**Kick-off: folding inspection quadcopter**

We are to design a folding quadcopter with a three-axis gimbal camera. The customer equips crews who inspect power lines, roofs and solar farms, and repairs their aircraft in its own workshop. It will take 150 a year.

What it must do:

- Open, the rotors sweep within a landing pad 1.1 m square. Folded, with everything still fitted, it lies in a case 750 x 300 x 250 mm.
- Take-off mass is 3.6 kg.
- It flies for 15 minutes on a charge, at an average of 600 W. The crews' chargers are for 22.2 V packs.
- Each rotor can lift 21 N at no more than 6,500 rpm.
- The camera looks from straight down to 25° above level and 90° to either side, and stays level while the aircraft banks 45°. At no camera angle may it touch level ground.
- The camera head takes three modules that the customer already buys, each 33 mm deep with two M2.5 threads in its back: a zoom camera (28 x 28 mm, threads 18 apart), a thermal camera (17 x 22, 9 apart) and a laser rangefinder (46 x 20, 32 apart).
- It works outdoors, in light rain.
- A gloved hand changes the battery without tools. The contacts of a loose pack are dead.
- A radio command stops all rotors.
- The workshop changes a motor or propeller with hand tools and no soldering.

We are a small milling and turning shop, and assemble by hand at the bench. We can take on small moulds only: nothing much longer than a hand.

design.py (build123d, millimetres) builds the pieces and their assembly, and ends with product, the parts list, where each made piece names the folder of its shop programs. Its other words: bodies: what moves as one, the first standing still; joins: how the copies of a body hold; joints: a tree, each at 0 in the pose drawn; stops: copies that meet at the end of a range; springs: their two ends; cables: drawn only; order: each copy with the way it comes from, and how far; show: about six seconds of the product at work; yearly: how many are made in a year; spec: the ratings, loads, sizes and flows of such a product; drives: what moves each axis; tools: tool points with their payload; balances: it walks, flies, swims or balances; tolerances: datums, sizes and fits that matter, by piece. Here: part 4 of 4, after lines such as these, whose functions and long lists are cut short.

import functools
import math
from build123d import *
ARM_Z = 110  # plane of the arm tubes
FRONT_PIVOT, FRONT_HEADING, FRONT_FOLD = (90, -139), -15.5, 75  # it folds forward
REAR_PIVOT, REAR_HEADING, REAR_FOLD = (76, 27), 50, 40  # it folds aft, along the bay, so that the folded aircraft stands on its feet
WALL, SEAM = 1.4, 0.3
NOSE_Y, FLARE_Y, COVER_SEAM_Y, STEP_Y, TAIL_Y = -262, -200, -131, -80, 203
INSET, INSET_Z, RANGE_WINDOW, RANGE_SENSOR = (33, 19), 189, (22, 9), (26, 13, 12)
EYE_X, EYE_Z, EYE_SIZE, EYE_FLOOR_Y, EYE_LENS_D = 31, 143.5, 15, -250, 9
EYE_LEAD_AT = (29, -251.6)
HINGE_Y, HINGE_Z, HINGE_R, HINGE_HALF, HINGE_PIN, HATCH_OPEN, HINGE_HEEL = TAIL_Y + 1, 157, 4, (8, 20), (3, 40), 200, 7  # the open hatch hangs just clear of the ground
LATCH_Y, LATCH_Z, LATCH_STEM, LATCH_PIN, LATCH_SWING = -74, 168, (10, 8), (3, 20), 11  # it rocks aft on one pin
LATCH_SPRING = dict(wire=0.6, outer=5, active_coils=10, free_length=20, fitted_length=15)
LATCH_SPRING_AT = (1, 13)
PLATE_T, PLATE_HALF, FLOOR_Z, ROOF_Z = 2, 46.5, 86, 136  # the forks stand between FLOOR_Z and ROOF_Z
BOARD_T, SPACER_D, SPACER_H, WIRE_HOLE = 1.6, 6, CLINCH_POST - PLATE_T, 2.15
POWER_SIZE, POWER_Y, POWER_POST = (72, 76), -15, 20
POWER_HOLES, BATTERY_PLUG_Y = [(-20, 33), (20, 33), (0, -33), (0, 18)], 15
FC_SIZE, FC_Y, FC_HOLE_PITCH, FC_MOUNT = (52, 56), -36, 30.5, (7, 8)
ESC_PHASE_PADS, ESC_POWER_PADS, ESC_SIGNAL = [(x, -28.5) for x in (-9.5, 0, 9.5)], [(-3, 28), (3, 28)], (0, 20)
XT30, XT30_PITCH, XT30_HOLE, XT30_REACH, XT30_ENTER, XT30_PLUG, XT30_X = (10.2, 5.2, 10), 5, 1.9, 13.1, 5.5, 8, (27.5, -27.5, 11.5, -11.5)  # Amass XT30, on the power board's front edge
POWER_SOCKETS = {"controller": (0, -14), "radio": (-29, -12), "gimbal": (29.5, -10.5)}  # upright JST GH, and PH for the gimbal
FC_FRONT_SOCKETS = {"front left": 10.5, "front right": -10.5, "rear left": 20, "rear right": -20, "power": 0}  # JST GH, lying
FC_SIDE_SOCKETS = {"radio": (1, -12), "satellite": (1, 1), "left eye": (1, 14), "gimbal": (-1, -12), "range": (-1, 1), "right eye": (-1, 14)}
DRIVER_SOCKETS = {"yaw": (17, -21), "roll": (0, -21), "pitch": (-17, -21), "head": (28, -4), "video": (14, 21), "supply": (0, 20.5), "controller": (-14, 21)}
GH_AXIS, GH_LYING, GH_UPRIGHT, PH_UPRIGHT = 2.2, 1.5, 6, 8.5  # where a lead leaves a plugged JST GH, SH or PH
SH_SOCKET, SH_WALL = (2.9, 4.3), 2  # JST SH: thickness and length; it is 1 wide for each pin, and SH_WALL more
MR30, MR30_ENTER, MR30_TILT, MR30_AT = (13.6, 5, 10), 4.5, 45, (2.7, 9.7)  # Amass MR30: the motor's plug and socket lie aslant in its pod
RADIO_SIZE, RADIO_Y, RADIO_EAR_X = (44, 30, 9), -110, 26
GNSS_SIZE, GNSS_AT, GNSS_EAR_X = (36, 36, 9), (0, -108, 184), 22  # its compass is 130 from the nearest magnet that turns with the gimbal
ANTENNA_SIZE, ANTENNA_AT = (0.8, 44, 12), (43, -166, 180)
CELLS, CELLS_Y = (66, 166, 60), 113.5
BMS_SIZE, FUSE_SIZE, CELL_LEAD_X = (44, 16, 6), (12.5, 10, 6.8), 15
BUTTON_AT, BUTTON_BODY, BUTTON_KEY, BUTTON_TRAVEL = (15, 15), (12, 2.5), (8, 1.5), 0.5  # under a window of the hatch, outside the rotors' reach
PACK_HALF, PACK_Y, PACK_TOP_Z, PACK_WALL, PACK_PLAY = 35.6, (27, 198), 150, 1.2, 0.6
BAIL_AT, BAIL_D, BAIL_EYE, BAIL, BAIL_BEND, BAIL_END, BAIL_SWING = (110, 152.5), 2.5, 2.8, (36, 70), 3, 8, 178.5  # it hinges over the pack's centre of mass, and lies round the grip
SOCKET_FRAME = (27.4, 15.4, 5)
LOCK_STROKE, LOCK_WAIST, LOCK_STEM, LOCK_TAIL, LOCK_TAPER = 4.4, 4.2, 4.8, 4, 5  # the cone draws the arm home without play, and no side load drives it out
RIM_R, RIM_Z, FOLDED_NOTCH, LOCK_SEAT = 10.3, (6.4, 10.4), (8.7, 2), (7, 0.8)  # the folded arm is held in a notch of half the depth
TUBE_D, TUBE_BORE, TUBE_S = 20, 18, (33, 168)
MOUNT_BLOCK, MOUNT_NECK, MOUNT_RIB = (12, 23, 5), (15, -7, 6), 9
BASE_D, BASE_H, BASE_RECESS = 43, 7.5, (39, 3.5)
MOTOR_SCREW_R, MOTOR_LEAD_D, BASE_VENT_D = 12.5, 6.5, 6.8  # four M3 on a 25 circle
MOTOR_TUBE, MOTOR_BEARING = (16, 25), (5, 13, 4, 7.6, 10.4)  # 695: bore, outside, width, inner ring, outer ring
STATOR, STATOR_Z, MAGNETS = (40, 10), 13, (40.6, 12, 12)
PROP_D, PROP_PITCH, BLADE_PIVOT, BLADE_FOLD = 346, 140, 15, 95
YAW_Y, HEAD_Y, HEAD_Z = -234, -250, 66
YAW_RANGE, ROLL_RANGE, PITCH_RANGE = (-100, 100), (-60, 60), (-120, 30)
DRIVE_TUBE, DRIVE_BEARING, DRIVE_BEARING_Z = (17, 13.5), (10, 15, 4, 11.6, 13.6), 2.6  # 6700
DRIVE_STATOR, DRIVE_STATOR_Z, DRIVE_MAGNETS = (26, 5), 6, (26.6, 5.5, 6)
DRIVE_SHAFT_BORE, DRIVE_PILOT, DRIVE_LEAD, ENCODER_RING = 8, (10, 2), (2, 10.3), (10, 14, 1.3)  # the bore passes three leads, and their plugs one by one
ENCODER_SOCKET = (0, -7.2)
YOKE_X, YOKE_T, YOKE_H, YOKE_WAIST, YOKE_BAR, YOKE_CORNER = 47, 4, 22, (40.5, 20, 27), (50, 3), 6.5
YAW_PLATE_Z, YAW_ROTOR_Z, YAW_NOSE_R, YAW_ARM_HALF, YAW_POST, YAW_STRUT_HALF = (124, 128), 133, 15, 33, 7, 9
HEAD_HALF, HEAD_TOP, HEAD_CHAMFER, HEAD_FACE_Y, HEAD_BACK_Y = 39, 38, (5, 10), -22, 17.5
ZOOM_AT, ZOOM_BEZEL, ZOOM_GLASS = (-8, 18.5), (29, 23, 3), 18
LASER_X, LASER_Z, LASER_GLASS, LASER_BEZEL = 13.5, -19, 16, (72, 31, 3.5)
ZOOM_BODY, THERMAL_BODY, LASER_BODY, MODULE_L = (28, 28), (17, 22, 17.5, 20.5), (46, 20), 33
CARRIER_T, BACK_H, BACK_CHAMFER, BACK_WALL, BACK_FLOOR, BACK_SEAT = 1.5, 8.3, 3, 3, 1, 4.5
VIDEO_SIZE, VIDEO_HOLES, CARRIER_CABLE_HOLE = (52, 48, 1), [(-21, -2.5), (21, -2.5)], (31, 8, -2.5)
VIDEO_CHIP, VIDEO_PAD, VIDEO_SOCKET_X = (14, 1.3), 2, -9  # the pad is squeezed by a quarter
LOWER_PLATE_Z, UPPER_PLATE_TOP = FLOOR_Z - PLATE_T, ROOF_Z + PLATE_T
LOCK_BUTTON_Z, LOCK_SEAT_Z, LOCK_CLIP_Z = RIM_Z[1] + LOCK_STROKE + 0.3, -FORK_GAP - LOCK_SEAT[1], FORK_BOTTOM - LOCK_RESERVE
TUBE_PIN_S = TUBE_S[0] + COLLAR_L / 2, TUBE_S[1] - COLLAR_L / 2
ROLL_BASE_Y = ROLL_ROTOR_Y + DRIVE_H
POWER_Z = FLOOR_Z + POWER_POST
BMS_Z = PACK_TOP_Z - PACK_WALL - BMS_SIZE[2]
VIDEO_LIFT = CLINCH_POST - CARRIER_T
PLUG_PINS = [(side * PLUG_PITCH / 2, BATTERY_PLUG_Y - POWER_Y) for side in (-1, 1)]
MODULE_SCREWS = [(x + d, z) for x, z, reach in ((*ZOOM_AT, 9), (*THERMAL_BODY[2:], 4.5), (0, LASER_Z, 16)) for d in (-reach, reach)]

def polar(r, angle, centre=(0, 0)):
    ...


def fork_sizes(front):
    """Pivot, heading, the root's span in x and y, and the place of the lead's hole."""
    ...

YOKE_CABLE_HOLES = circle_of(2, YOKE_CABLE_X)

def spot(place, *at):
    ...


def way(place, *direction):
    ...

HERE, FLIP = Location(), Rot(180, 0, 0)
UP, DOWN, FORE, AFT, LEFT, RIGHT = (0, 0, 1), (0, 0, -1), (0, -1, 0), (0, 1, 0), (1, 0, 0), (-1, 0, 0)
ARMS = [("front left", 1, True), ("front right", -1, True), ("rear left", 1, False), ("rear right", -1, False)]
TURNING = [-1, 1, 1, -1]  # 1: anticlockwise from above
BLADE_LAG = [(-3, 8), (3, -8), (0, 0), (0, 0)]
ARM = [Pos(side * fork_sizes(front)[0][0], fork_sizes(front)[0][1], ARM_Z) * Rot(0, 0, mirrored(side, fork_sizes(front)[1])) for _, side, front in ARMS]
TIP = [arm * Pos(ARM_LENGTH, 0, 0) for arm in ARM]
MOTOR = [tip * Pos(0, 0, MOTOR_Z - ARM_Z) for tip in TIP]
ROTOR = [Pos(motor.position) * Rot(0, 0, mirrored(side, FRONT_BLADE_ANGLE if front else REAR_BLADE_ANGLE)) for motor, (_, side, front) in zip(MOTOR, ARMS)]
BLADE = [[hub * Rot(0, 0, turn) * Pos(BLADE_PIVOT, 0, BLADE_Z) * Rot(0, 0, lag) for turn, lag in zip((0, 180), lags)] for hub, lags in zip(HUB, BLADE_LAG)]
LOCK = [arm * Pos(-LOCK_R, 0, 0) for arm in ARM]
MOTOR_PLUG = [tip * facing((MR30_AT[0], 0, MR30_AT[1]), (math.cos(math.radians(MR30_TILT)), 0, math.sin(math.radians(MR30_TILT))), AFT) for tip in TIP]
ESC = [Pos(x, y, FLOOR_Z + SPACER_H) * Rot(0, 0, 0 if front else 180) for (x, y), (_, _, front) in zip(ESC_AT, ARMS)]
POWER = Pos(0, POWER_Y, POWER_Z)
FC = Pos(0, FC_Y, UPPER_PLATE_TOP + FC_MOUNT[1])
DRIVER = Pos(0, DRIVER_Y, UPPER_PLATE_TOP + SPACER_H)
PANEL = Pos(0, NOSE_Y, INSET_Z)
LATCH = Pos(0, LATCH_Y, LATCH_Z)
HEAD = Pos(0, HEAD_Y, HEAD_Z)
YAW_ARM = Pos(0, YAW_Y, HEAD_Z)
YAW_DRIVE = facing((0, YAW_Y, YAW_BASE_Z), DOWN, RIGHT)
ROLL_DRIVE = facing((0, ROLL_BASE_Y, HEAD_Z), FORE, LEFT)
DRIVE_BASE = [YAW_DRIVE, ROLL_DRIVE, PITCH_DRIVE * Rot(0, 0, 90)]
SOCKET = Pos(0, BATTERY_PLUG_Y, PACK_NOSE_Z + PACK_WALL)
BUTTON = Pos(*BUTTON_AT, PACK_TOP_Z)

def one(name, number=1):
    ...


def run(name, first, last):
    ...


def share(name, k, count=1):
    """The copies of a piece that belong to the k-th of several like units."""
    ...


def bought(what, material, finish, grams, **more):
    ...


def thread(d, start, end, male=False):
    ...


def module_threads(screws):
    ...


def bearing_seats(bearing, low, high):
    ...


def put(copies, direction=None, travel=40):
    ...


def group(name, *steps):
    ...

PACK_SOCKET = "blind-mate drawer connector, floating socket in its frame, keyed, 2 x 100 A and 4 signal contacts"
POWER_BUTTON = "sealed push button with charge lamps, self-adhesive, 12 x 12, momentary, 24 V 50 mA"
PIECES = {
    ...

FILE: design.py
    "Standoff": bought("aluminium round spacer M3 x 20, threaded, outside 6", "aluminium", "plain aluminium", 1.2, threads=[thread(3, (0, 0, 0), (0, 0, POWER_POST))]),
    "Controller thermal pad": bought("heat-conducting silicone adhesive, 3 W/mK, cured in place as a pad 28 x 18 x 3", "silicone", "grey rubber", 4),
    "Video thermal pad": bought("thermal gap pad 14 x 14 x 2, 5 W/mK", "silicone", "grey rubber", 1.2),
    "Battery cells": bought("lithium polymer battery 6S, 22.2 V 8 Ah, 25 C, with thermistor", "lithium polymer cells", "silver plastic", 1170),
    "Battery management board": bought("6S smart battery board, 100 A: protection, balancing, thermistor input, gauge on SMBus, main switch with pre-charge, button input, loop input of 3.3 V through 10 kilohm that keeps the main switch open while the loop is open", "FR4", "green", 14),
    "Battery fuse": bought("high-current surface-mount fuse 90 A 75 V, 12.5 x 10 x 6.8", "copper and nylon", "black plastic", 1.5),
    "Battery plug": bought("blind-mate drawer connector, upright board plug, keyed, 2 x 100 A and 4 signal contacts", "nylon and copper", "black plastic", 6),
    "Battery socket": bought(PACK_SOCKET, "nylon and copper", "black plastic", 5.5),
    "Battery socket frame": bought(PACK_SOCKET, "nylon", "black plastic", 1),
    "Power button body": bought(POWER_BUTTON, "PC", "black plastic", 0.4),
    "Power button key": bought(POWER_BUTTON, "PC", "grey plastic", 0.15),
    "Motor socket": bought("MR30 cable socket, three poles, keyed, 30 A", "nylon and brass", "yellow plastic", 1),
    "Motor plug": bought("MR30 cable plug, three poles, keyed, 30 A", "nylon and brass", "yellow plastic", 1),
    "Power socket": bought("XT30 board socket, lying, keyed, 30 A", "nylon and brass", "yellow plastic", 1.2),
    "Power plug": bought("XT30 cable plug, keyed, 30 A", "nylon and brass", "yellow plastic", 0.9),
    "Arm grommet": bought("cable grommet, open bush for a 10 mm hole, bore 8, 8 long", "nylon", "black plastic", 0.3),
    "Socket grommet": bought("cable grommet, open bush for a 12 mm hole, bore 10.4, 4 long", "nylon", "black plastic", 0.17),
    "Gimbal grommet": bought("cable grommet, open bush for a 7 mm hole, bore 6.4, 3 long", "nylon", "black plastic", 0.05),
    "Yaw grommet": bought("cable grommet, open bush for a 7 mm hole, bore 6.4, 4.2 long", "nylon", "black plastic", 0.05),
    "Motor grommet": bought("cable grommet, open bush for a 6.5 mm hole, bore 5.2, 6 long", "nylon", "black plastic", 0.1),
    "Radio": bought("2.4 GHz control and video radio module, 12 V 5 W, two antenna sockets", "aluminium", "plain aluminium", 24),
    "Antenna": bought("2.4 GHz adhesive dipole antenna", "FR4", "black plastic", 1),
    "Satellite receiver": bought("GNSS receiver with compass and patch antenna, 5 V 0.3 W", "FR4 and ceramic", "green", 18),
    "Range sensor": bought("time-of-flight range sensor module, 5 V 0.4 W", "PC", "black plastic", 5),
    "Range window": bought("infrared filter window 22 x 9 x 1.2", "glass", "#141614 plastic", 0.6),
    "Vision sensor": bought("wide-angle obstacle sensor module with its own image processor, serial output, 5 V 0.3 W", "PC and glass", "#101210 plastic", 2),
    "Zoom camera": bought("1080p zoom camera module, 5 V 2 W", "aluminium and glass", "black plastic", 42, threads=module_threads(MODULE_SCREWS[:2])),
    "Thermal camera": bought("uncooled thermal camera core 640 x 512, 5 V 1 W", "aluminium", "black plastic", 22, threads=module_threads(MODULE_SCREWS[2:4])),
    "Laser rangefinder": bought("laser rangefinder module 1500 m, 5 V 1 W", "aluminium and glass", "black plastic", 30, threads=module_threads(MODULE_SCREWS[4:])),
    "Video board": bought("video encoder board with inertial sensor, Ethernet, JST SH socket, 12 V 4 W", "FR4", "green", 12),
    "Zoom front lens": bought("coated front lens 18 mm", "glass", "#3d5256 glass", 1.3),
    "Thermal window": bought("germanium window 32 x 16 x 1.2", "germanium glass", "#7f8682 plastic", 3.3),
    "Laser window": bought("coated laser window 16 x 1.2", "glass", "#12706c plastic", 0.6),
}
PIECES["Battery bail"]["flexible"] = True  # its ends are sprung into their eyes

FORKS = [one(f"{name.capitalize()} fork") for name, _, _ in ARMS]
SOCKETS = run("Front root socket", 1, 2) + run("Rear root socket", 1, 2)
BLADES = [share("Anticlockwise blade" if turning > 0 else "Clockwise blade", k // 2, 2) for k, turning in enumerate(TURNING)]
bodies, joints, joins, stops, springs, drives, cables, order = {"frame": [one("Lower plate")]}, [], [], [], [], [], [], []


def joint(name, kind, on, moves, at, axis, **more):
    joints.append({"name": name, "type": kind, "on": on, "moves": moves, "at": list(at), "axis": list(axis), **more})


def join(how, these, those):
    these, those = ([c] if isinstance(c, str) else c for c in (these, those))
    joins.extend([a, those[k % len(those)], how] for k, a in enumerate(these))


def stop(name, at, *copies):
    stops.append({"joint": name, "at": at, "between": list(copies)})


# ---- Arms, lift motors and propellers
for k, (name, side, front) in enumerate(ARMS):
    of = functools.partial(share, k=k)
    arm, rotor, lock, fold, out = f"{name} arm", f"{name} rotor", f"{name} lock", f"{name} fold", way(ARM[k], 1, 0, 0)
    outer, inner = of("Motor bearing outer ring", count=2), of("Motor bearing inner ring", count=2)
    bodies[arm] = [SOCKETS[k], *outer, *[c for piece, count in (("Socket grommet", 1), ("Lead sleeve", 1), ("Hinge bush", 2), ("Arm tube", 1), ("Tube pin", 2), ("Tube collar", 2), ("Collar screw", 2), ("Motor mount", 1), ("Leg socket", 1), ("Leg screw", 2), ("Leg tube", 1),
                                                     ("Foot", 1), ("Motor socket", 1), ("Motor plug", 1), ("Motor seat", 1), ("Seat screw", 4), ("Motor base", 1), ("Motor screw", 4), ("Motor grommet", 1), ("Lift motor stator", 1)) for c in of(piece, count=count)]]
    bodies[rotor] = [*inner, *[c for piece, count in (("Motor shaft", 1), ("Bearing spring washer", 1), ("Shaft shim", 1), ("Shaft clip", 1), ("Bell clip", 1), ("Bell cap", 1), ("Flux ring", 1), ("Lift motor rotor magnets", 1), ("Propeller hub", 1), ("Hub plate", 1), ("Hub screw", 2),
                                                       ("Blade screw", 2), ("Blade spring washer", 2), ("Blade washer", 4)) for c in of(piece, count=count)]]
    bodies[lock] = of("Lock pin") + of("Lock clip")
    folded, catch = (FRONT_FOLD, one("Stop pin", k + 1)) if front else (REAR_FOLD, one("Stop screw", k - 1))
    joint(lock, "slide", "frame", lock, spot(LOCK[k], 0, 0, 0), UP, range=[-LOCK_STROKE, 0])
    joint(fold, "hinge", "frame", arm, spot(ARM[k], 0, 0, 0), (0, 0, -side if front else side), range=[0, folded], after={lock: -LOCK_STROKE}, holds_by=[*of("Lock pin"), SOCKETS[k]])  # the pin locks it both open and folded
    joint(rotor, "hinge", arm, rotor, spot(ROTOR[k], 0, 0, 0), (0, 0, TURNING[k]))
    stop(lock, 0, *of("Lock pin"), SOCKETS[k])
    stop(lock, -LOCK_STROKE, *of("Lock pin"), FORKS[k])
    stop(fold, 0, SOCKETS[k], FORKS[k] if front else catch)
    stop(fold, folded, SOCKETS[k], catch)
    springs.append({"copy": of("Lock spring")[0], "from": ["frame", spot(LOCK[k], 0, 0, LOCK_SEAT_Z)], "to": [lock, spot(LOCK[k], 0, 0, RIM_Z[0])]})
    drives.append({"joint": rotor, "by": of("Lift motor stator") + of("Lift motor rotor magnets"), "rated": 0.3, "peak": 0.5, "speed": 6500 * 6})
    for n, (blade, place, lag) in enumerate(zip(BLADES[k], BLADE[k], BLADE_LAG[k]), 1):
        bodies[f"{name} blade {n}"] = [blade]
        joint(f"{name} blade {n}", "hinge", rotor, f"{name} blade {n}", spot(place, 0, 0, 0), UP, range=[-BLADE_FOLD - lag, BLADE_FOLD - lag],
              holds_by=[of("Blade washer", count=4)[n - 1], blade])
    join("press", of("Hinge bush", count=2), SOCKETS[k])
    join("glue", [SOCKETS[k], *of("Motor mount")], of("Arm tube"))
    join("press", of("Tube pin", count=2), [SOCKETS[k], *of("Motor mount")])
    join("clamp", of("Tube collar", count=2), of("Arm tube"))
    join("glue", of("Leg tube"), of("Leg socket"))
    join("press", of("Foot"), of("Leg tube"))
    join("press", outer, of("Motor base"))
    join("press", of("Motor grommet"), of("Motor seat"))
    join("press", of("Arm grommet") + of("Socket grommet"), [FORKS[k], SOCKETS[k]])
    join("glue", of("Lead sleeve"), of("Motor mount"))
    join("press", of("Power plug") + of("Motor plug"), of("Power socket") + of("Motor socket"))  # sprung contacts hold them, and a hand pulls them out
    join("glue", of("Lift motor stator"), of("Motor base"))
    join("press", of("Bell cap"), of("Motor shaft"))
    join("glue", inner, of("Motor shaft"))  # retaining compound, which cures under the spring washer's preload
    join("glue", of("Bell cap") + of("Lift motor rotor magnets"), of("Flux ring"))
    join("snap", of("Shaft clip") + of("Bell clip"), of("Motor shaft"))
    join("snap", of("Lock clip"), of("Lock pin"))
    order += [
        group(f"{name} bell", put(of("Bell cap")), put(of("Motor shaft"), DOWN), {"put": of("Bell clip"), "path": [way(ROTOR[k], -8, 0, 0), [0, 0, 20]]}, put(of("Flux ring"), DOWN), put(of("Lift motor rotor magnets"), DOWN)),
        group(f"{name} motor", put(of("Motor base")), put([outer[0], inner[0]], DOWN), put([outer[1], inner[1]], UP), put(of("Lift motor stator"), UP), put(of("Bearing spring washer"), UP), put(f"@{name} bell", UP, 50),
              put(of("Shaft shim"), DOWN), {"put": of("Shaft clip"), "path": [way(ROTOR[k], -8, 0, 0), [0, 0, -20]]}, put(of("Motor seat"), DOWN), put(of("Motor screw", count=4) + of("Motor grommet"), DOWN)),
        group(f"{name} fork", put(FORKS[k]), put(of("Arm grommet"), (-side, 0, 0)), *[put(catch, DOWN)] * front, put(of("Lock spring"), UP), put(of("Lock pin"), UP, 50),
              {"put": of("Lock clip"), "path": [way(LOCK[k], -7, 0, 0), [0, 0, -20]]}),
        group(f"{name} motor lead", put(of("Motor socket")), put(of("Motor plug"), way(MOTOR_PLUG[k], 0, 0, 1))),
        group(f"{name} mount", put(of("Motor mount")), put(of("Lead sleeve"), way(ARM[k], -1, 0, 0), 70)),
        group(arm, put(SOCKETS[k]), put(of("Hinge bush", count=2)[:1], UP), put(of("Hinge bush", count=2)[1:], DOWN), put(of("Socket grommet"), out, 60), put(of("Arm tube"), out),
              put(of("Tube collar", count=2), out, 150), put(f"@{name} mount", out), put(of("Tube pin", count=2), UP),
              put(of("Collar screw", count=2), UP), put(of("Leg socket"), DOWN), put(of("Leg screw", count=2), DOWN), put(of("Leg tube"), DOWN), put(of("Foot"), DOWN)),
        # The propeller is stacked upside down on its two shoulder screws, and goes on and off as a whole.
        group(f"{name} propeller", put(of("Hub plate")), put(of("Blade screw", count=2), UP), put(of("Blade washer", count=4)[2:], DOWN), put(BLADES[k], DOWN), put(of("Blade washer", count=4)[:2], DOWN),
              put(of("Blade spring washer", count=2), DOWN), put(of("Propeller hub"), DOWN)),
    ]
join("press", run("Stop pin", 1, 2), FORKS[:2])

# ---- Gimbal
GIMBAL = [("yaw", "frame", "yaw arm", UP, YAW_RANGE), ("roll", "yaw arm", "yoke", AFT, ROLL_RANGE), ("pitch", "yoke", "camera head", RIGHT, PITCH_RANGE)]
bodies["yaw arm"] = [one("Yaw arm"), one("Yaw grommet"), one("Axle liner"), one("Side cap"), *share("Side cap screw", 0, 4), *run("Gimbal dowel", 1, 2)]
bodies["yoke"] = [one("Yoke"), *run("Gimbal grommet", 1, 2), one("Axle liner", 2), *run("Side cap", 2, 3), *run("Side cap screw", 5, 12), one("Gimbal motor base", 4), one("Gimbal bearing outer ring", 7), *run("Gimbal dowel", 3, 6)]
bodies["camera head"] = [*map(one, ("Camera housing", "Idler axle", "Zoom front lens", "Thermal window", "Sensor carrier", "Zoom camera", "Thermal camera", "Laser rangefinder", "Video board", "Video thermal pad", "Camera back")),
                         *run("Laser window", 1, 2), *run("Idler screw", 1, 3), *run("Housing insert", 1, 7), *run("Module screw", 1, 8), *run("Video post", 1, 2), *run("Camera back screw", 1, 4), one("Gimbal bearing inner ring", 7),
                         *run("Housing sleeve", 1, 3), *run("Head seal", 1, 2), one("Idler liner")]
for k, (name, holds, moves, axis, travel) in enumerate(GIMBAL):
    of = functools.partial(share, k=k)
    outer, inner, inward, outward = of("Gimbal bearing outer ring", count=2), of("Gimbal bearing inner ring", count=2), way(DRIVE_BASE[k], 0, 0, 1), way(DRIVE_BASE[k], 0, 0, -1)
    bodies[holds] += outer + of("Gimbal motor base") + of("Gimbal motor stator") + of("Gimbal stop pin") + of("Encoder board")
    bodies[moves] += inner + of("Gimbal motor bell") + of("Gimbal flux ring") + of("Gimbal clip") + of("Gimbal motor rotor magnets") + of("Encoder magnet") + of("Bell screw", count=3)
    joint(name, "hinge", holds, moves, spot(DRIVE_BASE[k], 0, 0, 0), axis, range=list(travel))
    drives.append({"joint": name, "by": of("Gimbal motor stator") + of("Gimbal motor rotor magnets"), "rated": 0.08, "peak": 0.12, "speed": 60 if name == "pitch" else 90})
    join("press", outer + of("Gimbal stop pin"), of("Gimbal motor base"))
    join("glue", of("Gimbal motor stator") + of("Encoder board"), of("Gimbal motor base"))
    join("glue", inner + of("Encoder magnet") + of("Gimbal flux ring"), of("Gimbal motor bell"))  # the bearings cure under a 5 N weight, which is their preload
    join("snap", of("Gimbal clip"), of("Gimbal motor bell"))
    join("glue", of("Gimbal motor rotor magnets"), of("Gimbal flux ring"))
    order += [
        group(f"{name} bell", put(of("Gimbal motor bell")), put(of("Gimbal flux ring"), outward), put(of("Gimbal motor rotor magnets"), outward)),
        group(f"{name} motor", put(of("Gimbal motor base")), put(of("Gimbal stop pin"), outward), put([outer[0], inner[0]], outward), put([outer[1], inner[1]], inward), put(of("Gimbal motor stator"), inward),
              put(f"@{name} bell", inward), put(of("Gimbal clip"), outward), put(of("Encoder magnet") + of("Axle liner") * (name != "pitch"), outward)),
    ]
join("press", one("Gimbal bearing outer ring", 7), one("Gimbal motor base", 4))
join("glue", [*run("Axle liner", 1, 2), one("Idler liner")], [*run("Gimbal motor bell", 1, 2), one("Idler axle")])
join("press", run("Gimbal dowel", 1, 6), [one("Gimbal motor base", n) for n in (2, 2, 3, 3, 4, 4)])
join("press", [*run("Gimbal grommet", 1, 2), one("Yaw grommet")], [one("Yoke"), one("Yoke"), one("Yaw arm")])
join("press", run("Video post", 1, 2), one("Sensor carrier"))  # clinched
join("glue", run("Head seal", 1, 2), one("Sensor carrier"))
join("press", run("Housing insert", 1, 7) + run("Housing sleeve", 1, 3), one("Camera housing"))  # knurled, and melted in
join("glue", [one("Zoom front lens"), one("Thermal window"), *run("Laser window", 1, 2)], one("Camera housing"))
join("glue", one("Video thermal pad"), one("Video board"))  # a thermal pad is only tacky
join("snap", run("Gimbal damper", 1, 4), one("Upper plate"))
join("snap", run("Gimbal damper", 1, 4), one("Damper plate"))

# ---- Fuselage, hatch and battery
bodies["hatch"] = [one("Hatch"), one("Latch pin"), one("Latch spring"), *run("Pack pad", 1, 2)]
bodies["latch"] = [one("Latch")]
bodies["battery"] = [*[one(f"Battery {piece}") for piece in ("case", "lid", "cells", "management board", "fuse", "socket", "socket frame")], one("Power button body")]
bodies["bail"] = [one("Battery bail")]
bodies["power button"] = [one("Power button key")]
joint("hatch", "hinge", "frame", "hatch", (0, HINGE_Y, HINGE_Z), RIGHT, range=[0, HATCH_OPEN], after={"latch": LATCH_SWING}, holds_by=[one("Latch"), one("Latch cover")])
joint("latch", "hinge", "hatch", "latch", spot(LATCH, 0, 0, 0), RIGHT, range=[0, LATCH_SWING])
joint("battery", "slide", "frame", "battery", (0, sum(PACK_Y) / 2, FLOOR_Z), UP, range=[0, 75], after={"latch": LATCH_SWING, "hatch": HATCH_OPEN}, comes_out=True, holds_by="hand")  # a hand only lifts it out: in flight the foam pads of the latched hatch hold it down
joint("bail", "hinge", "battery", "bail", (0, *BAIL_AT), LEFT, range=[0, BAIL_SWING], after={"latch": LATCH_SWING, "hatch": HATCH_OPEN})  # its weight lays it on its rests
joint("power button", "slide", "battery", "power button", spot(BUTTON, 0, 0, 0), UP, range=[-BUTTON_TRAVEL, 0])
stop("latch", 0, one("Latch"), one("Hatch"))
stop("latch", LATCH_SWING, one("Latch"), one("Hatch"))
stop("power button", -BUTTON_TRAVEL, one("Power button key"), one("Power button body"))
stop("hatch", 0, one("Hatch"), one("Battery bay"))
stop("hatch", HATCH_OPEN, one("Hatch"), one("Battery bay"))
stop("battery", 0, one("Battery case"), one("Lower plate"))
stop("bail", 0, one("Battery bail"), one("Battery lid"))
stop("bail", BAIL_SWING, one("Battery bail"), one("Battery lid"))
spring_y, spring_z = LATCH_SPRING_AT
springs.append({"copy": one("Latch spring"), "from": ["latch", spot(LATCH, 0, spring_y, spring_z)], "to": ["hatch", spot(LATCH, 0, spring_y + LATCH_SPRING["fitted_length"], spring_z)]})
join("press", run("Shell insert", 1, 4) + run("Shell insert", 13, 14), one("Lower shell"))  # all inserts are knurled, and melted in
join("press", run("Shell insert", 5, 12) + [one("Hatch pin")], one("Battery bay"))
join("press", run("Cover insert", 1, 4), one("Top cover"))
join("press", run("Cover insert", 5, 8) + run("Receiver insert", 1, 2), one("Latch cover"))
join("glue", [one("Latch pin"), *run("Pack pad", 1, 2)], one("Hatch"))
join("glue", run("Vision sensor", 1, 2), one("Lower shell"))
join("glue", [one("Nose panel"), *run("Antenna", 1, 2)], one("Top cover"))
join("glue", [one("Range window"), one("Range sensor")], one("Nose panel"))
join("glue", run("Controller thermal pad", 1, 4), one("Lower plate"))  # it bonds the free end of each board to the plate
join("glue", run("Controller thermal pad", 1, 4), run("Speed controller", 1, 4))
join("press", run("Board post", 1, 8), one("Lower plate"))  # posts and nuts are clinched: the sheet flows into their groove
join("press", run("Board post", 9, 12) + run("Plate nut", 1, 10), one("Upper plate"))
join("solder", [one("Battery plug"), *run("Power socket", 1, 4)], one("Power board"))
join("glue", [one("Battery cells"), one("Battery socket frame"), one("Battery lid")], one("Battery case"))
join("glue", [one("Battery management board"), one("Power button body")], one("Battery lid"))
join("solder", one("Battery fuse"), one("Battery management board"))

order += [
    group("sensors", put(one("Sensor carrier")), put([*run("Video post", 1, 2), one("Head seal")], FORE), put(one("Head seal", 2), AFT), put([one("Zoom camera"), one("Thermal camera"), one("Laser rangefinder")], FORE),
          put(run("Module screw", 1, 6), AFT), put(one("Video board"), AFT), put(run("Module screw", 7, 8), AFT), put(one("Video thermal pad"), AFT)),
    group("idler", put(one("Gimbal motor base", 4)), put([one("Gimbal bearing outer ring", 7), one("Gimbal bearing inner ring", 7)], LEFT)),
    group("head", put(one("Camera housing")), put(run("Housing insert", 1, 3), RIGHT), put(run("Housing insert", 4, 7), AFT), put([one("Zoom front lens"), one("Thermal window"), *run("Laser window", 1, 2)], FORE),
          put(run("Housing sleeve", 1, 3), LEFT), put("@pitch motor", LEFT), put(share("Bell screw", 2, 3), RIGHT, 90), put(one("Idler axle"), RIGHT), put([*run("Idler screw", 1, 3), one("Idler liner")], RIGHT), put("@idler", RIGHT), put("@sensors", AFT, 50),
          put(one("Camera back"), AFT), put(run("Camera back screw", 1, 4), AFT)),
    group("yoke", put(one("Yoke")), put(run("Gimbal grommet", 1, 2), FORE), put("@roll motor", AFT), put(share("Bell screw", 1, 3), FORE), put("@head", FORE, 70), put(run("Gimbal dowel", 3, 4), LEFT), put(run("Gimbal dowel", 5, 6), RIGHT),
          put(one("Encoder board", 3), LEFT), put(one("Side cap", 2), LEFT), put(share("Side cap screw", 1, 4), LEFT), put(one("Side cap", 3), RIGHT), put(share("Side cap screw", 2, 4), RIGHT)),
    group("gimbal", put(one("Yaw arm")), put(one("Yaw grommet"), DOWN), put("@yaw motor", UP), put(share("Bell screw", 0, 3), DOWN), put("@yoke", FORE, 100), put(run("Gimbal dowel", 1, 2), AFT),
          put(one("Encoder board", 2), AFT), put(one("Side cap"), AFT), put(share("Side cap screw", 0, 4), AFT)),
    group("lower shell", put(one("Lower shell")), put(run("Shell insert", 1, 4) + run("Shell insert", 13, 14), UP, 90), put(run("Vision sensor", 1, 2), FORE)),
    group("bay", put(one("Battery bay")), put(run("Shell insert", 5, 12), UP, 90)),
    group("nose panel", put(one("Nose panel")), put(one("Range window"), FORE), put(one("Range sensor"), AFT)),
    group("top cover", put(one("Top cover")), put(run("Cover insert", 1, 4)[::2], LEFT), put(run("Cover insert", 1, 4)[1::2], RIGHT), put(run("Antenna", 1, 2), DOWN, 60), put("@nose panel", FORE)),
    group("latch cover", put(one("Latch cover")), put(run("Cover insert", 5, 8)[::2], LEFT), put(run("Cover insert", 5, 8)[1::2], RIGHT), put(run("Receiver insert", 1, 2), DOWN, 60),
          put(one("Satellite receiver"), DOWN, 60), put(run("Receiver screw", 1, 2), DOWN, 60)),
    group("hatch", put(one("Hatch")), put(run("Pack pad", 1, 2), DOWN), put(one("Latch spring"), FORE), put(one("Latch"), FORE), {"put": [one("Latch pin")], "path": [[22, 0, 0], [0, 0, -45]]}),
    group("battery lid", put(one("Battery lid")), put([one("Power button body"), one("Power button key")], UP), put(one("Battery bail"), UP), put(one("Battery management board"), DOWN), put(one("Battery fuse"), DOWN)),
    group("battery", put(one("Battery case")), put(one("Battery cells"), UP, 80), put([one("Battery socket"), one("Battery socket frame")], UP), put("@battery lid", UP)),
    group("power board", put(one("Power board")), put([one("Battery plug"), *run("Power socket", 1, 4)], UP)),
    group("upper plate", put(one("Upper plate")), put(run("Board post", 9, 12) + run("Plate nut", 1, 10), DOWN)),
    put(one("Lower plate")), put(run("Board post", 1, 8), DOWN), {**put(run("Controller thermal pad", 1, 4)), "in_place": "poured"}, put(run("Speed controller", 1, 4), UP), put(run("Board screw", 1, 8), UP),
    put(run("Standoff", 1, 4), UP), put(run("Standoff screw", 1, 4), DOWN), put("@power board", UP), put(run("Standoff screw", 5, 8), UP), put(run("Power plug", 1, 4), FORE, 15),
    put("@lower shell", DOWN, 90), put("@bay", DOWN, 90), put(run("Shell screw", 1, 12), UP, 80),
    *[put(f"@{name} fork", (side, 0, 0)) for name, side, _ in ARMS], put(run("Fork screw", 1, 8), DOWN),
    put("@upper plate", UP), put(run("Fork screw", 9, 16) + run("Shell screw", 13, 14), UP),
    # The phase wires are soldered to their controller on the bench and drawn through fork and arm; their socket goes on in the open pod, where the motor is plugged in.
    *[step for k, (name, _, _) in enumerate(ARMS) for step in (
        put(f"@{name} arm", way(ARM[k], 1, 0, 0)), put(share("Pivot bolt", k), UP, 50), put(share("Pivot nut", k), DOWN),
        put(f"@{name} motor lead", UP), put(f"@{name} motor", UP), put(share("Seat screw", k, 4), DOWN, 15))],
    put(run("Stop screw", 1, 2), DOWN),
    put(run("Gimbal damper", 1, 4), UP), put(one("Damper plate"), UP), put("@gimbal", DOWN, 90), put(run("Yaw motor screw", 1, 4), UP), put(one("Encoder board"), UP),
    put(run("Controller mount", 1, 4) + [one("Radio")], UP), put([one("Gimbal driver"), one("Flight controller")], UP),
    put(run("Board screw", 9, 12) + run("Controller screw", 1, 4) + run("Radio screw", 1, 2), UP),
    put(one("Bay deck"), UP), put(run("Deck screw", 1, 4), UP), put("@battery", UP, 90), put("@hatch", UP, 50), put(one("Hatch pin"), LEFT, 80),
    {"put": ["@latch cover"], "path": [[0, -6, 0], [0, 0, 70]]}, put("@top cover", UP, 70), put(run("Cover screw", 1, 8)[::2], LEFT, 20), put(run("Cover screw", 1, 8)[1::2], RIGHT, 20),
    *[put(f"@{name} propeller", UP) for name, _, _ in ARMS], put(run("Hub screw", 1, 8), UP),
]


# ---- Cables
# Supply rails
#   22.2 V, 90 A   cells, 90 A fuse, management board with the main switch, 100 A drawer connector, power board with its shunt; from there a pair of wires on an XT30 to each speed controller, 20 A each: 83 A in all at the most
#   12 V, 4 A      converter on the power board: one lead on a JST PH (two 2 A contacts a pole) to the gimbal driver; 3 A for the motors, and 0.7 A through a resettable fuse for the head
#   12 V, 1 A      converter of its own on the power board: one lead to the radio, 0.42 A
#   5 V, 2 A       converter on the power board: one lead to the flight controller, which feeds the satellite receiver, range sensor and vision sensors; it also takes the pack's SMBus
# Drives and sensors
#   lift motors    three phase wires each, from their speed controller through fork, hinge and arm tube to an MR30 in the pod; no encoder and no brake
#   gimbal motors  a bridge each on the gimbal driver; six cores of 30 AWG (PTFE, 0.56 across) take phases and encoder lines to the encoder board, and a tail goes on to the coils
#   camera head    eight such cores from the gimbal driver through the three hollow axles to the video board, and a flex cable to each of its three sensors; all gimbal leads end in JST SH plugs
#   power button   on the pack: its board keeps the connector dead until the power board or a charging lead closes the loop and the button is pressed twice, and charges the capacitors through a resistor before it closes the main switch; while more than 5 A flows, a loop that shakes open does not open the switch
#   stop           the radio's kill command makes the flight controller stop all speed controllers; the power button opens the main switch and cuts everything
# Signal and low-voltage leads have several cores, supply and return among them, and are drawn as one
def lead(d, colour, *corners, bend=3.4):
    """A cable through corners (body, x, y, z), each rounded to some diameters."""
    at = [Vector(c[1:]) for c in corners]
    legs = [(b - a).normalized() for a, b in zip(at, at[1:])]
    through = [(corners[0][0], at[0], legs[0])]
    for (body, *_), p, u, w in zip(corners[1:], at[1:], legs, legs[1:]):
        turn, r = math.radians(u.get_angle(w)), bend * d
        inward, steps = (w - u * u.dot(w)).normalized(), math.ceil(turn / 0.55)
        start = p - u * (r * math.tan(turn / 2))
        through += [(body, start + (u * math.sin(a) + inward * (1 - math.cos(a))) * r, u * math.cos(a) + inward * math.sin(a)) for a in (turn * k / steps for k in range(steps + 1))]
    through.append((corners[-1][0], at[-1], legs[-1]))
    cables.append({"d": d, "finish": f"{colour} rubber", "through": [[body, [round(v, 2) for v in p], [round(v, 3) for v in u]] for body, p, u in through]})


def on(body, place, *points):
    return [(body, *spot(place, *p)) for p in points]


def fixed(*points):
    return on("frame", HERE, *points)


def above(place, at, *heights):
    """Points straight over a pad or an upright socket of a board."""
    return on("frame", place, *[(*at, BOARD_T + z) for z in heights])


FC_LEAD_Z, FC_FRONT_Y = FC.position.Z + BOARD_T + GH_AXIS, FC_Y - FC_SIZE[1] / 2 - GH_LYING
for k, (name, side, front) in enumerate(ARMS):
    pivot, _, (_, web), _, (lead_y, lead_z) = fork_sizes(front)
    hinge, arm = Pos(ARM[k].position), f"{name} arm"
    pads = sorted(ESC_PHASE_PADS, key=lambda p: -side * spot(ESC[k], *p, 0)[0])
    for pad, level, angle in zip(pads, (-1, 0, 1), (240, 0, 120)):
        z, (u, v), x = level * 2.4, polar(1.35, angle), abs(spot(ESC[k], *pad, 0)[0])
        if front:
            inside = above(ESC[k], pad, 0, ARM_Z + lead_z + z - ESC[k].position.Z - BOARD_T) + on("frame", hinge, (side * (web - 12), lead_y, lead_z + z), (side * -16, lead_y, lead_z + z))
            bend = on("frame", ARM[k], (1, side * -5.5, z - 1))
        else:
            inside = above(ESC[k], pad, 0, 10.5 + z) + fixed((side * 39, POWER_Y + 17, POWER_Z - 5 + z)) + on("frame", hinge, (side * (web - 14), lead_y, lead_z + z), (side * -15, lead_y, lead_z + z))
            bend = on("frame", ARM[k], (1, side * 5.5, z - 1))
        lead(2.3, "black", *inside, *bend, *on(arm, ARM[k], (14, 0, z), (TUBE_PIN_S[0] - 4, 2.5, z), (TUBE_PIN_S[1] + 3, 2.5, z), (TUBE_S[1] + MOUNT_BLOCK[0] - 3, 0, z)),
             *on(arm, TIP[k], (MR30_AT[0] - MR30_AT[1] / math.tan(math.radians(MR30_TILT)), z, 0)), *on(arm, MOTOR_PLUG[k], (z, 0, -MR30[2])))
        lead(2.3, "black", *on(arm, MOTOR_PLUG[k], (z, 0, MR30[2])), *on(arm, MOTOR[k], (MOTOR_SCREW_R + u, v, u - 4), (MOTOR_SCREW_R + u, v, STATOR_Z - 3.5)))
    for pad, pole, colour in zip(ESC_POWER_PADS, (1, -1), ("red", "black")):
        x, y, z = XT30_X[k] + pole * XT30_PITCH / 2, spot(ESC[k], *pad, 0)[1], POWER_Z + BOARD_T + XT30[1] / 2
        lead(2.4, colour, *fixed((x, POWER_Y - POWER_SIZE[1] / 2 - XT30_PLUG, z), (x, y + 2 - 4 * pole * front, z)), *above(ESC[k], pad, 4.5, 0))
    x = FC_FRONT_SOCKETS[name]
    lead(1.6, "grey", *above(ESC[k], ESC_SIGNAL, GH_UPRIGHT, 28), *fixed((x, FC_FRONT_Y - 7, 132), (x, FC_FRONT_Y - 7, FC_LEAD_Z), (x, FC_FRONT_Y, FC_LEAD_Z)))

RADIO_Z, RADIO_BACK, RADIO_FRONT = UPPER_PLATE_TOP + RADIO_SIZE[2] / 2, RADIO_Y + RADIO_SIZE[1] / 2, RADIO_Y - RADIO_SIZE[1] / 2
lead(2, "black", *above(POWER, POWER_SOCKETS["controller"], GH_UPRIGHT, 19), *fixed((0, FC_FRONT_Y - 9, 127), (0, FC_FRONT_Y - 9, FC_LEAD_Z), (0, FC_FRONT_Y, FC_LEAD_Z)))
lead(1.8, "red", *above(POWER, POWER_SOCKETS["radio"], GH_UPRIGHT, 22.4), *fixed((-26, -70, 130), (-15, -86, 130), (-15, -86, RADIO_Z), (-15, RADIO_BACK, RADIO_Z)))
lead(2.6, "red", *above(POWER, POWER_SOCKETS["gimbal"], PH_UPRIGHT, 22.4), *fixed((26, -100, 130), (-11, -131, 130), (-11, -131, 160.6)), *above(DRIVER, DRIVER_SOCKETS["supply"], 18, PH_UPRIGHT))


def from_controller(name, z):
    """Out of a side socket of the flight controller and forward under the hatch, z above the socket."""
    side, y = FC_SIDE_SOCKETS[name]
    edge = FC_SIZE[0] / 2 + GH_LYING
    return fixed((side * edge, FC_Y + y, FC_LEAD_Z), (side * (edge + 6.5), FC_Y + y, FC_LEAD_Z + z), (side * (edge + 6.5), STEP_Y - 6, FC_LEAD_Z + z))


lead(1.6, "grey", *from_controller("radio", 0)[:2], *fixed((34, -77, FC_LEAD_Z), (15, -87, RADIO_Z), (15, RADIO_BACK, RADIO_Z)))
lead(1.6, "grey", *from_controller("satellite", 1.8), *on("frame", Pos(GNSS_AT), (12, 12, -16), (12, 12, 0)))
lead(1.6, "grey", *from_controller("gimbal", 0), *above(DRIVER, DRIVER_SOCKETS["controller"], 14, GH_UPRIGHT))
lead(1.6, "grey", *from_controller("range", 1.8), *fixed((-20, -205, 178)), *on("frame", PANEL, (0, 24, 0), (0, WALL + RANGE_SENSOR[2], 0)))
for name, side in (("left eye", 1), ("right eye", -1)):
    x, y = side * EYE_LEAD_AT[0], EYE_LEAD_AT[1]
    lead(1.6, "grey", *from_controller(name, -1.8), *fixed((side * 39, -130, 152), (side * 38, -200, 164), (x, y, 164), (x, y, EYE_Z + EYE_SIZE / 2)))
    x, y = side * (ANTENNA_AT[0] - ANTENNA_SIZE[0] - 0.6), ANTENNA_AT[1] + ANTENNA_SIZE[1] / 2
    lead(1.1, "black", *fixed((side * 19, RADIO_FRONT, RADIO_Z), (side * 19, RADIO_FRONT - 6, RADIO_Z), (x - side * 2, y + 8, ANTENNA_AT[2]), (x, y - 6, ANTENNA_AT[2])))
lead(1.6, "blue", *above(DRIVER, DRIVER_SOCKETS["video"], GH_UPRIGHT, 13), *fixed((10, -132, 155.6), (10, -132, RADIO_Z), (10, RADIO_FRONT, RADIO_Z)))


def to_roll_motor(name, u, v, lane, rise):
    """From the gimbal driver down the yaw axle, u and v off its centre, then in one lane of the yaw arm's grooves."""
    back, under = ROLL_BASE_Y - YAW_Y + YOKE_T - 1.2, YAW_PLATE_Z[0] - HEAD_Z
    return [*above(DRIVER, DRIVER_SOCKETS[name], GH_UPRIGHT, rise), *on("frame", YAW_ARM, (u, v, DRIVER.position.Z + BOARD_T + rise - HEAD_Z)),
            *on("yaw arm", YAW_ARM, (u, v, under - 1), (lane, 14, under + 1.2), (lane, 26, under + 1.2), (lane, back, under - 2.5))]

def to_side_cap(side, x, *room):
    """Through the roll axle, x off its centre, and round the yoke to the room under a side cap."""
    (waist, y0, y1), (bar, thick), hole = YOKE_WAIST, YOKE_BAR, side * YOKE_CABLE_HOLES[0][0]
    outside, groove, behind = side * (waist + YOKE_T + 1.2), side * (YOKE_X + YOKE_T - 1.2), bar + thick + 1.2
    return [*on("yaw arm", HEAD, (x + 1, ROLL_BASE_Y - HEAD_Y + YOKE_T - 1.2, 10.5), (x, ROLL_BASE_Y - HEAD_Y + YOKE_T, 0)),
            *on("yoke", HEAD, (x, bar - 3.6, 0), (hole - side * 3.7, bar - 3.6, 0), (hole + side * 1.6, behind, 0), (side * (waist - 4), behind, 0), (outside, bar - 5, 0), (outside, y1 + 2, 0), (groove, y0 + 4.5, 0), *[(groove, y, 0) for y in room])]


SH_MOUTH, SH_AXIS, VIDEO_Y = ENCODER_SOCKET[1] + SH_SOCKET[1] / 2, -1 - SH_SOCKET[0] / 2, HEAD_BACK_Y + CARRIER_T + VIDEO_LIFT
lead(1.7, "black", *above(DRIVER, DRIVER_SOCKETS["yaw"], GH_UPRIGHT, 23), *on("frame", YAW_DRIVE, (-3.1, 1.5, -15), (-3.1, 1.5, SH_AXIS), (-3.1, SH_MOUTH, SH_AXIS)))
lead(1.7, "black", *to_roll_motor("roll", -1.8, -1.1, -2.1, 19), *on("yaw arm", ROLL_DRIVE, (-2.1, 10.5, -2.8), (-3, 3, SH_AXIS), (-3, SH_MOUTH, SH_AXIS)))
lead(1.7, "black", *to_roll_motor("pitch", 1.8, -1.1, 2.1, 21), *to_side_cap(1, 1), *on("yoke", DRIVE_BASE[2], (0, SH_MOUTH, SH_AXIS)))
lead(1.9, "grey", *to_roll_motor("head", 0, -1.8, 0, 26), *to_side_cap(-1, -1, 0),
     *on("camera head", HEAD, (-22, 0, 0), (VIDEO_SOCKET_X, 0, CARRIER_CABLE_HOLE[2]), (VIDEO_SOCKET_X, VIDEO_Y - SH_SOCKET[1], CARRIER_CABLE_HOLE[2])))
for (_, body, *_), place in zip(GIMBAL, DRIVE_BASE):
    lead(1.4, "red", *on(body, place, (0, DRIVE_LEAD[1], -1), (0, DRIVE_LEAD[1], DRIVE_STATOR_Z - 1.6)))
for (x, z), (to_x, to_z) in (((-2, ZOOM_AT[1] - ZOOM_BODY[1] / 2), (-2, -0.5)), ((12, THERMAL_BODY[3] - THERMAL_BODY[1] / 2), (6, -1)), ((2, LASER_Z + LASER_BODY[1] / 2), (2, -4.5))):
    lead(1, "orange", *on("camera head", HEAD, (x, 8, z), (to_x, 8, to_z), (to_x, VIDEO_Y, to_z)))
for x, z, size, d, colour in ((-CELL_LEAD_X, BMS_Z - FUSE_SIZE[2] / 2, FUSE_SIZE, 5, "red"), (0, BMS_Z + 2, BMS_SIZE, 2.5, "white"), (CELL_LEAD_X, BMS_Z + 2, BMS_SIZE, 5, "black")):
    lead(d, colour, *on("battery", HERE, (x, CELLS_Y - CELLS[1] / 2, z), (x, BATTERY_PLUG_Y + size[1] / 2, z)))
for x, d, colour in ((PLUG_PINS[0][0], 5, "red"), (0, 1.6, "white"), (PLUG_PINS[1][0], 5, "black")):  # soft braids, which let the socket float
    lead(d, colour, *on("battery", SOCKET, (x, 0, SOCKET_FRAME[2] + 1), (x, 0, BMS_Z - SOCKET.position.Z)))
lead(0.8, "orange", *on("battery", BUTTON, (0, 0, 0), (0, 0, -PACK_WALL)))

product = {
    "name": "Folding quadcopter inspection drone with gimbal camera",
    "yearly": 150,
    "pieces": PIECES,
    "bodies": bodies,
    "joins": joins,
    "joints": joints,
    "stops": stops,
    "springs": springs,
    "drives": drives,
    "tools": [{"on": one("Camera housing"), "at": spot(HEAD, 0, HEAD_FACE_Y, 0), "payload_kg": 0}],  # the head is itself the payload
    "balances": True,  # it flies; at rest it stands on its four feet
    "tolerances": {
        "Motor base": bearing_seats(MOTOR_BEARING, BASE_RECESS[1], MOTOR_TUBE[1]),
        "Gimbal motor base": bearing_seats(DRIVE_BEARING, DRIVE_BEARING_Z, DRIVE_TUBE[1]),
    },
    "cables": cables,
    "order": order,
    "show": [
        {"move": {**{f"{name} rotor": 900 for name, _, _ in ARMS}, "yaw": 60, "pitch": -30}, "seconds": 1.5, "steady": True},
        {"move": {**{f"{name} rotor": 2160 for name, _, _ in ARMS}, "yaw": -60, "roll": 20, "pitch": -45}, "seconds": 2, "steady": True},
        {"move": {**{f"{name} rotor": 3060 for name, _, _ in ARMS}, "yaw": 0, "roll": -20, "pitch": -90}, "seconds": 1.5, "steady": True},
        {"move": {**{f"{name} rotor": 3960 for name, _, _ in ARMS}, "roll": 0, "pitch": 0}, "seconds": 1.5, "steady": True},
    ],
    "spec": {"grams": 3600, "volts": 22.2, "watts": 600, "run_hours": 0.25, "use": "outdoor", "rpm": 6500,
             "loads": [{"on": one("Propeller hub", k + 1), "newtons": 21, "way": list(UP)} for k in range(4)]},
}
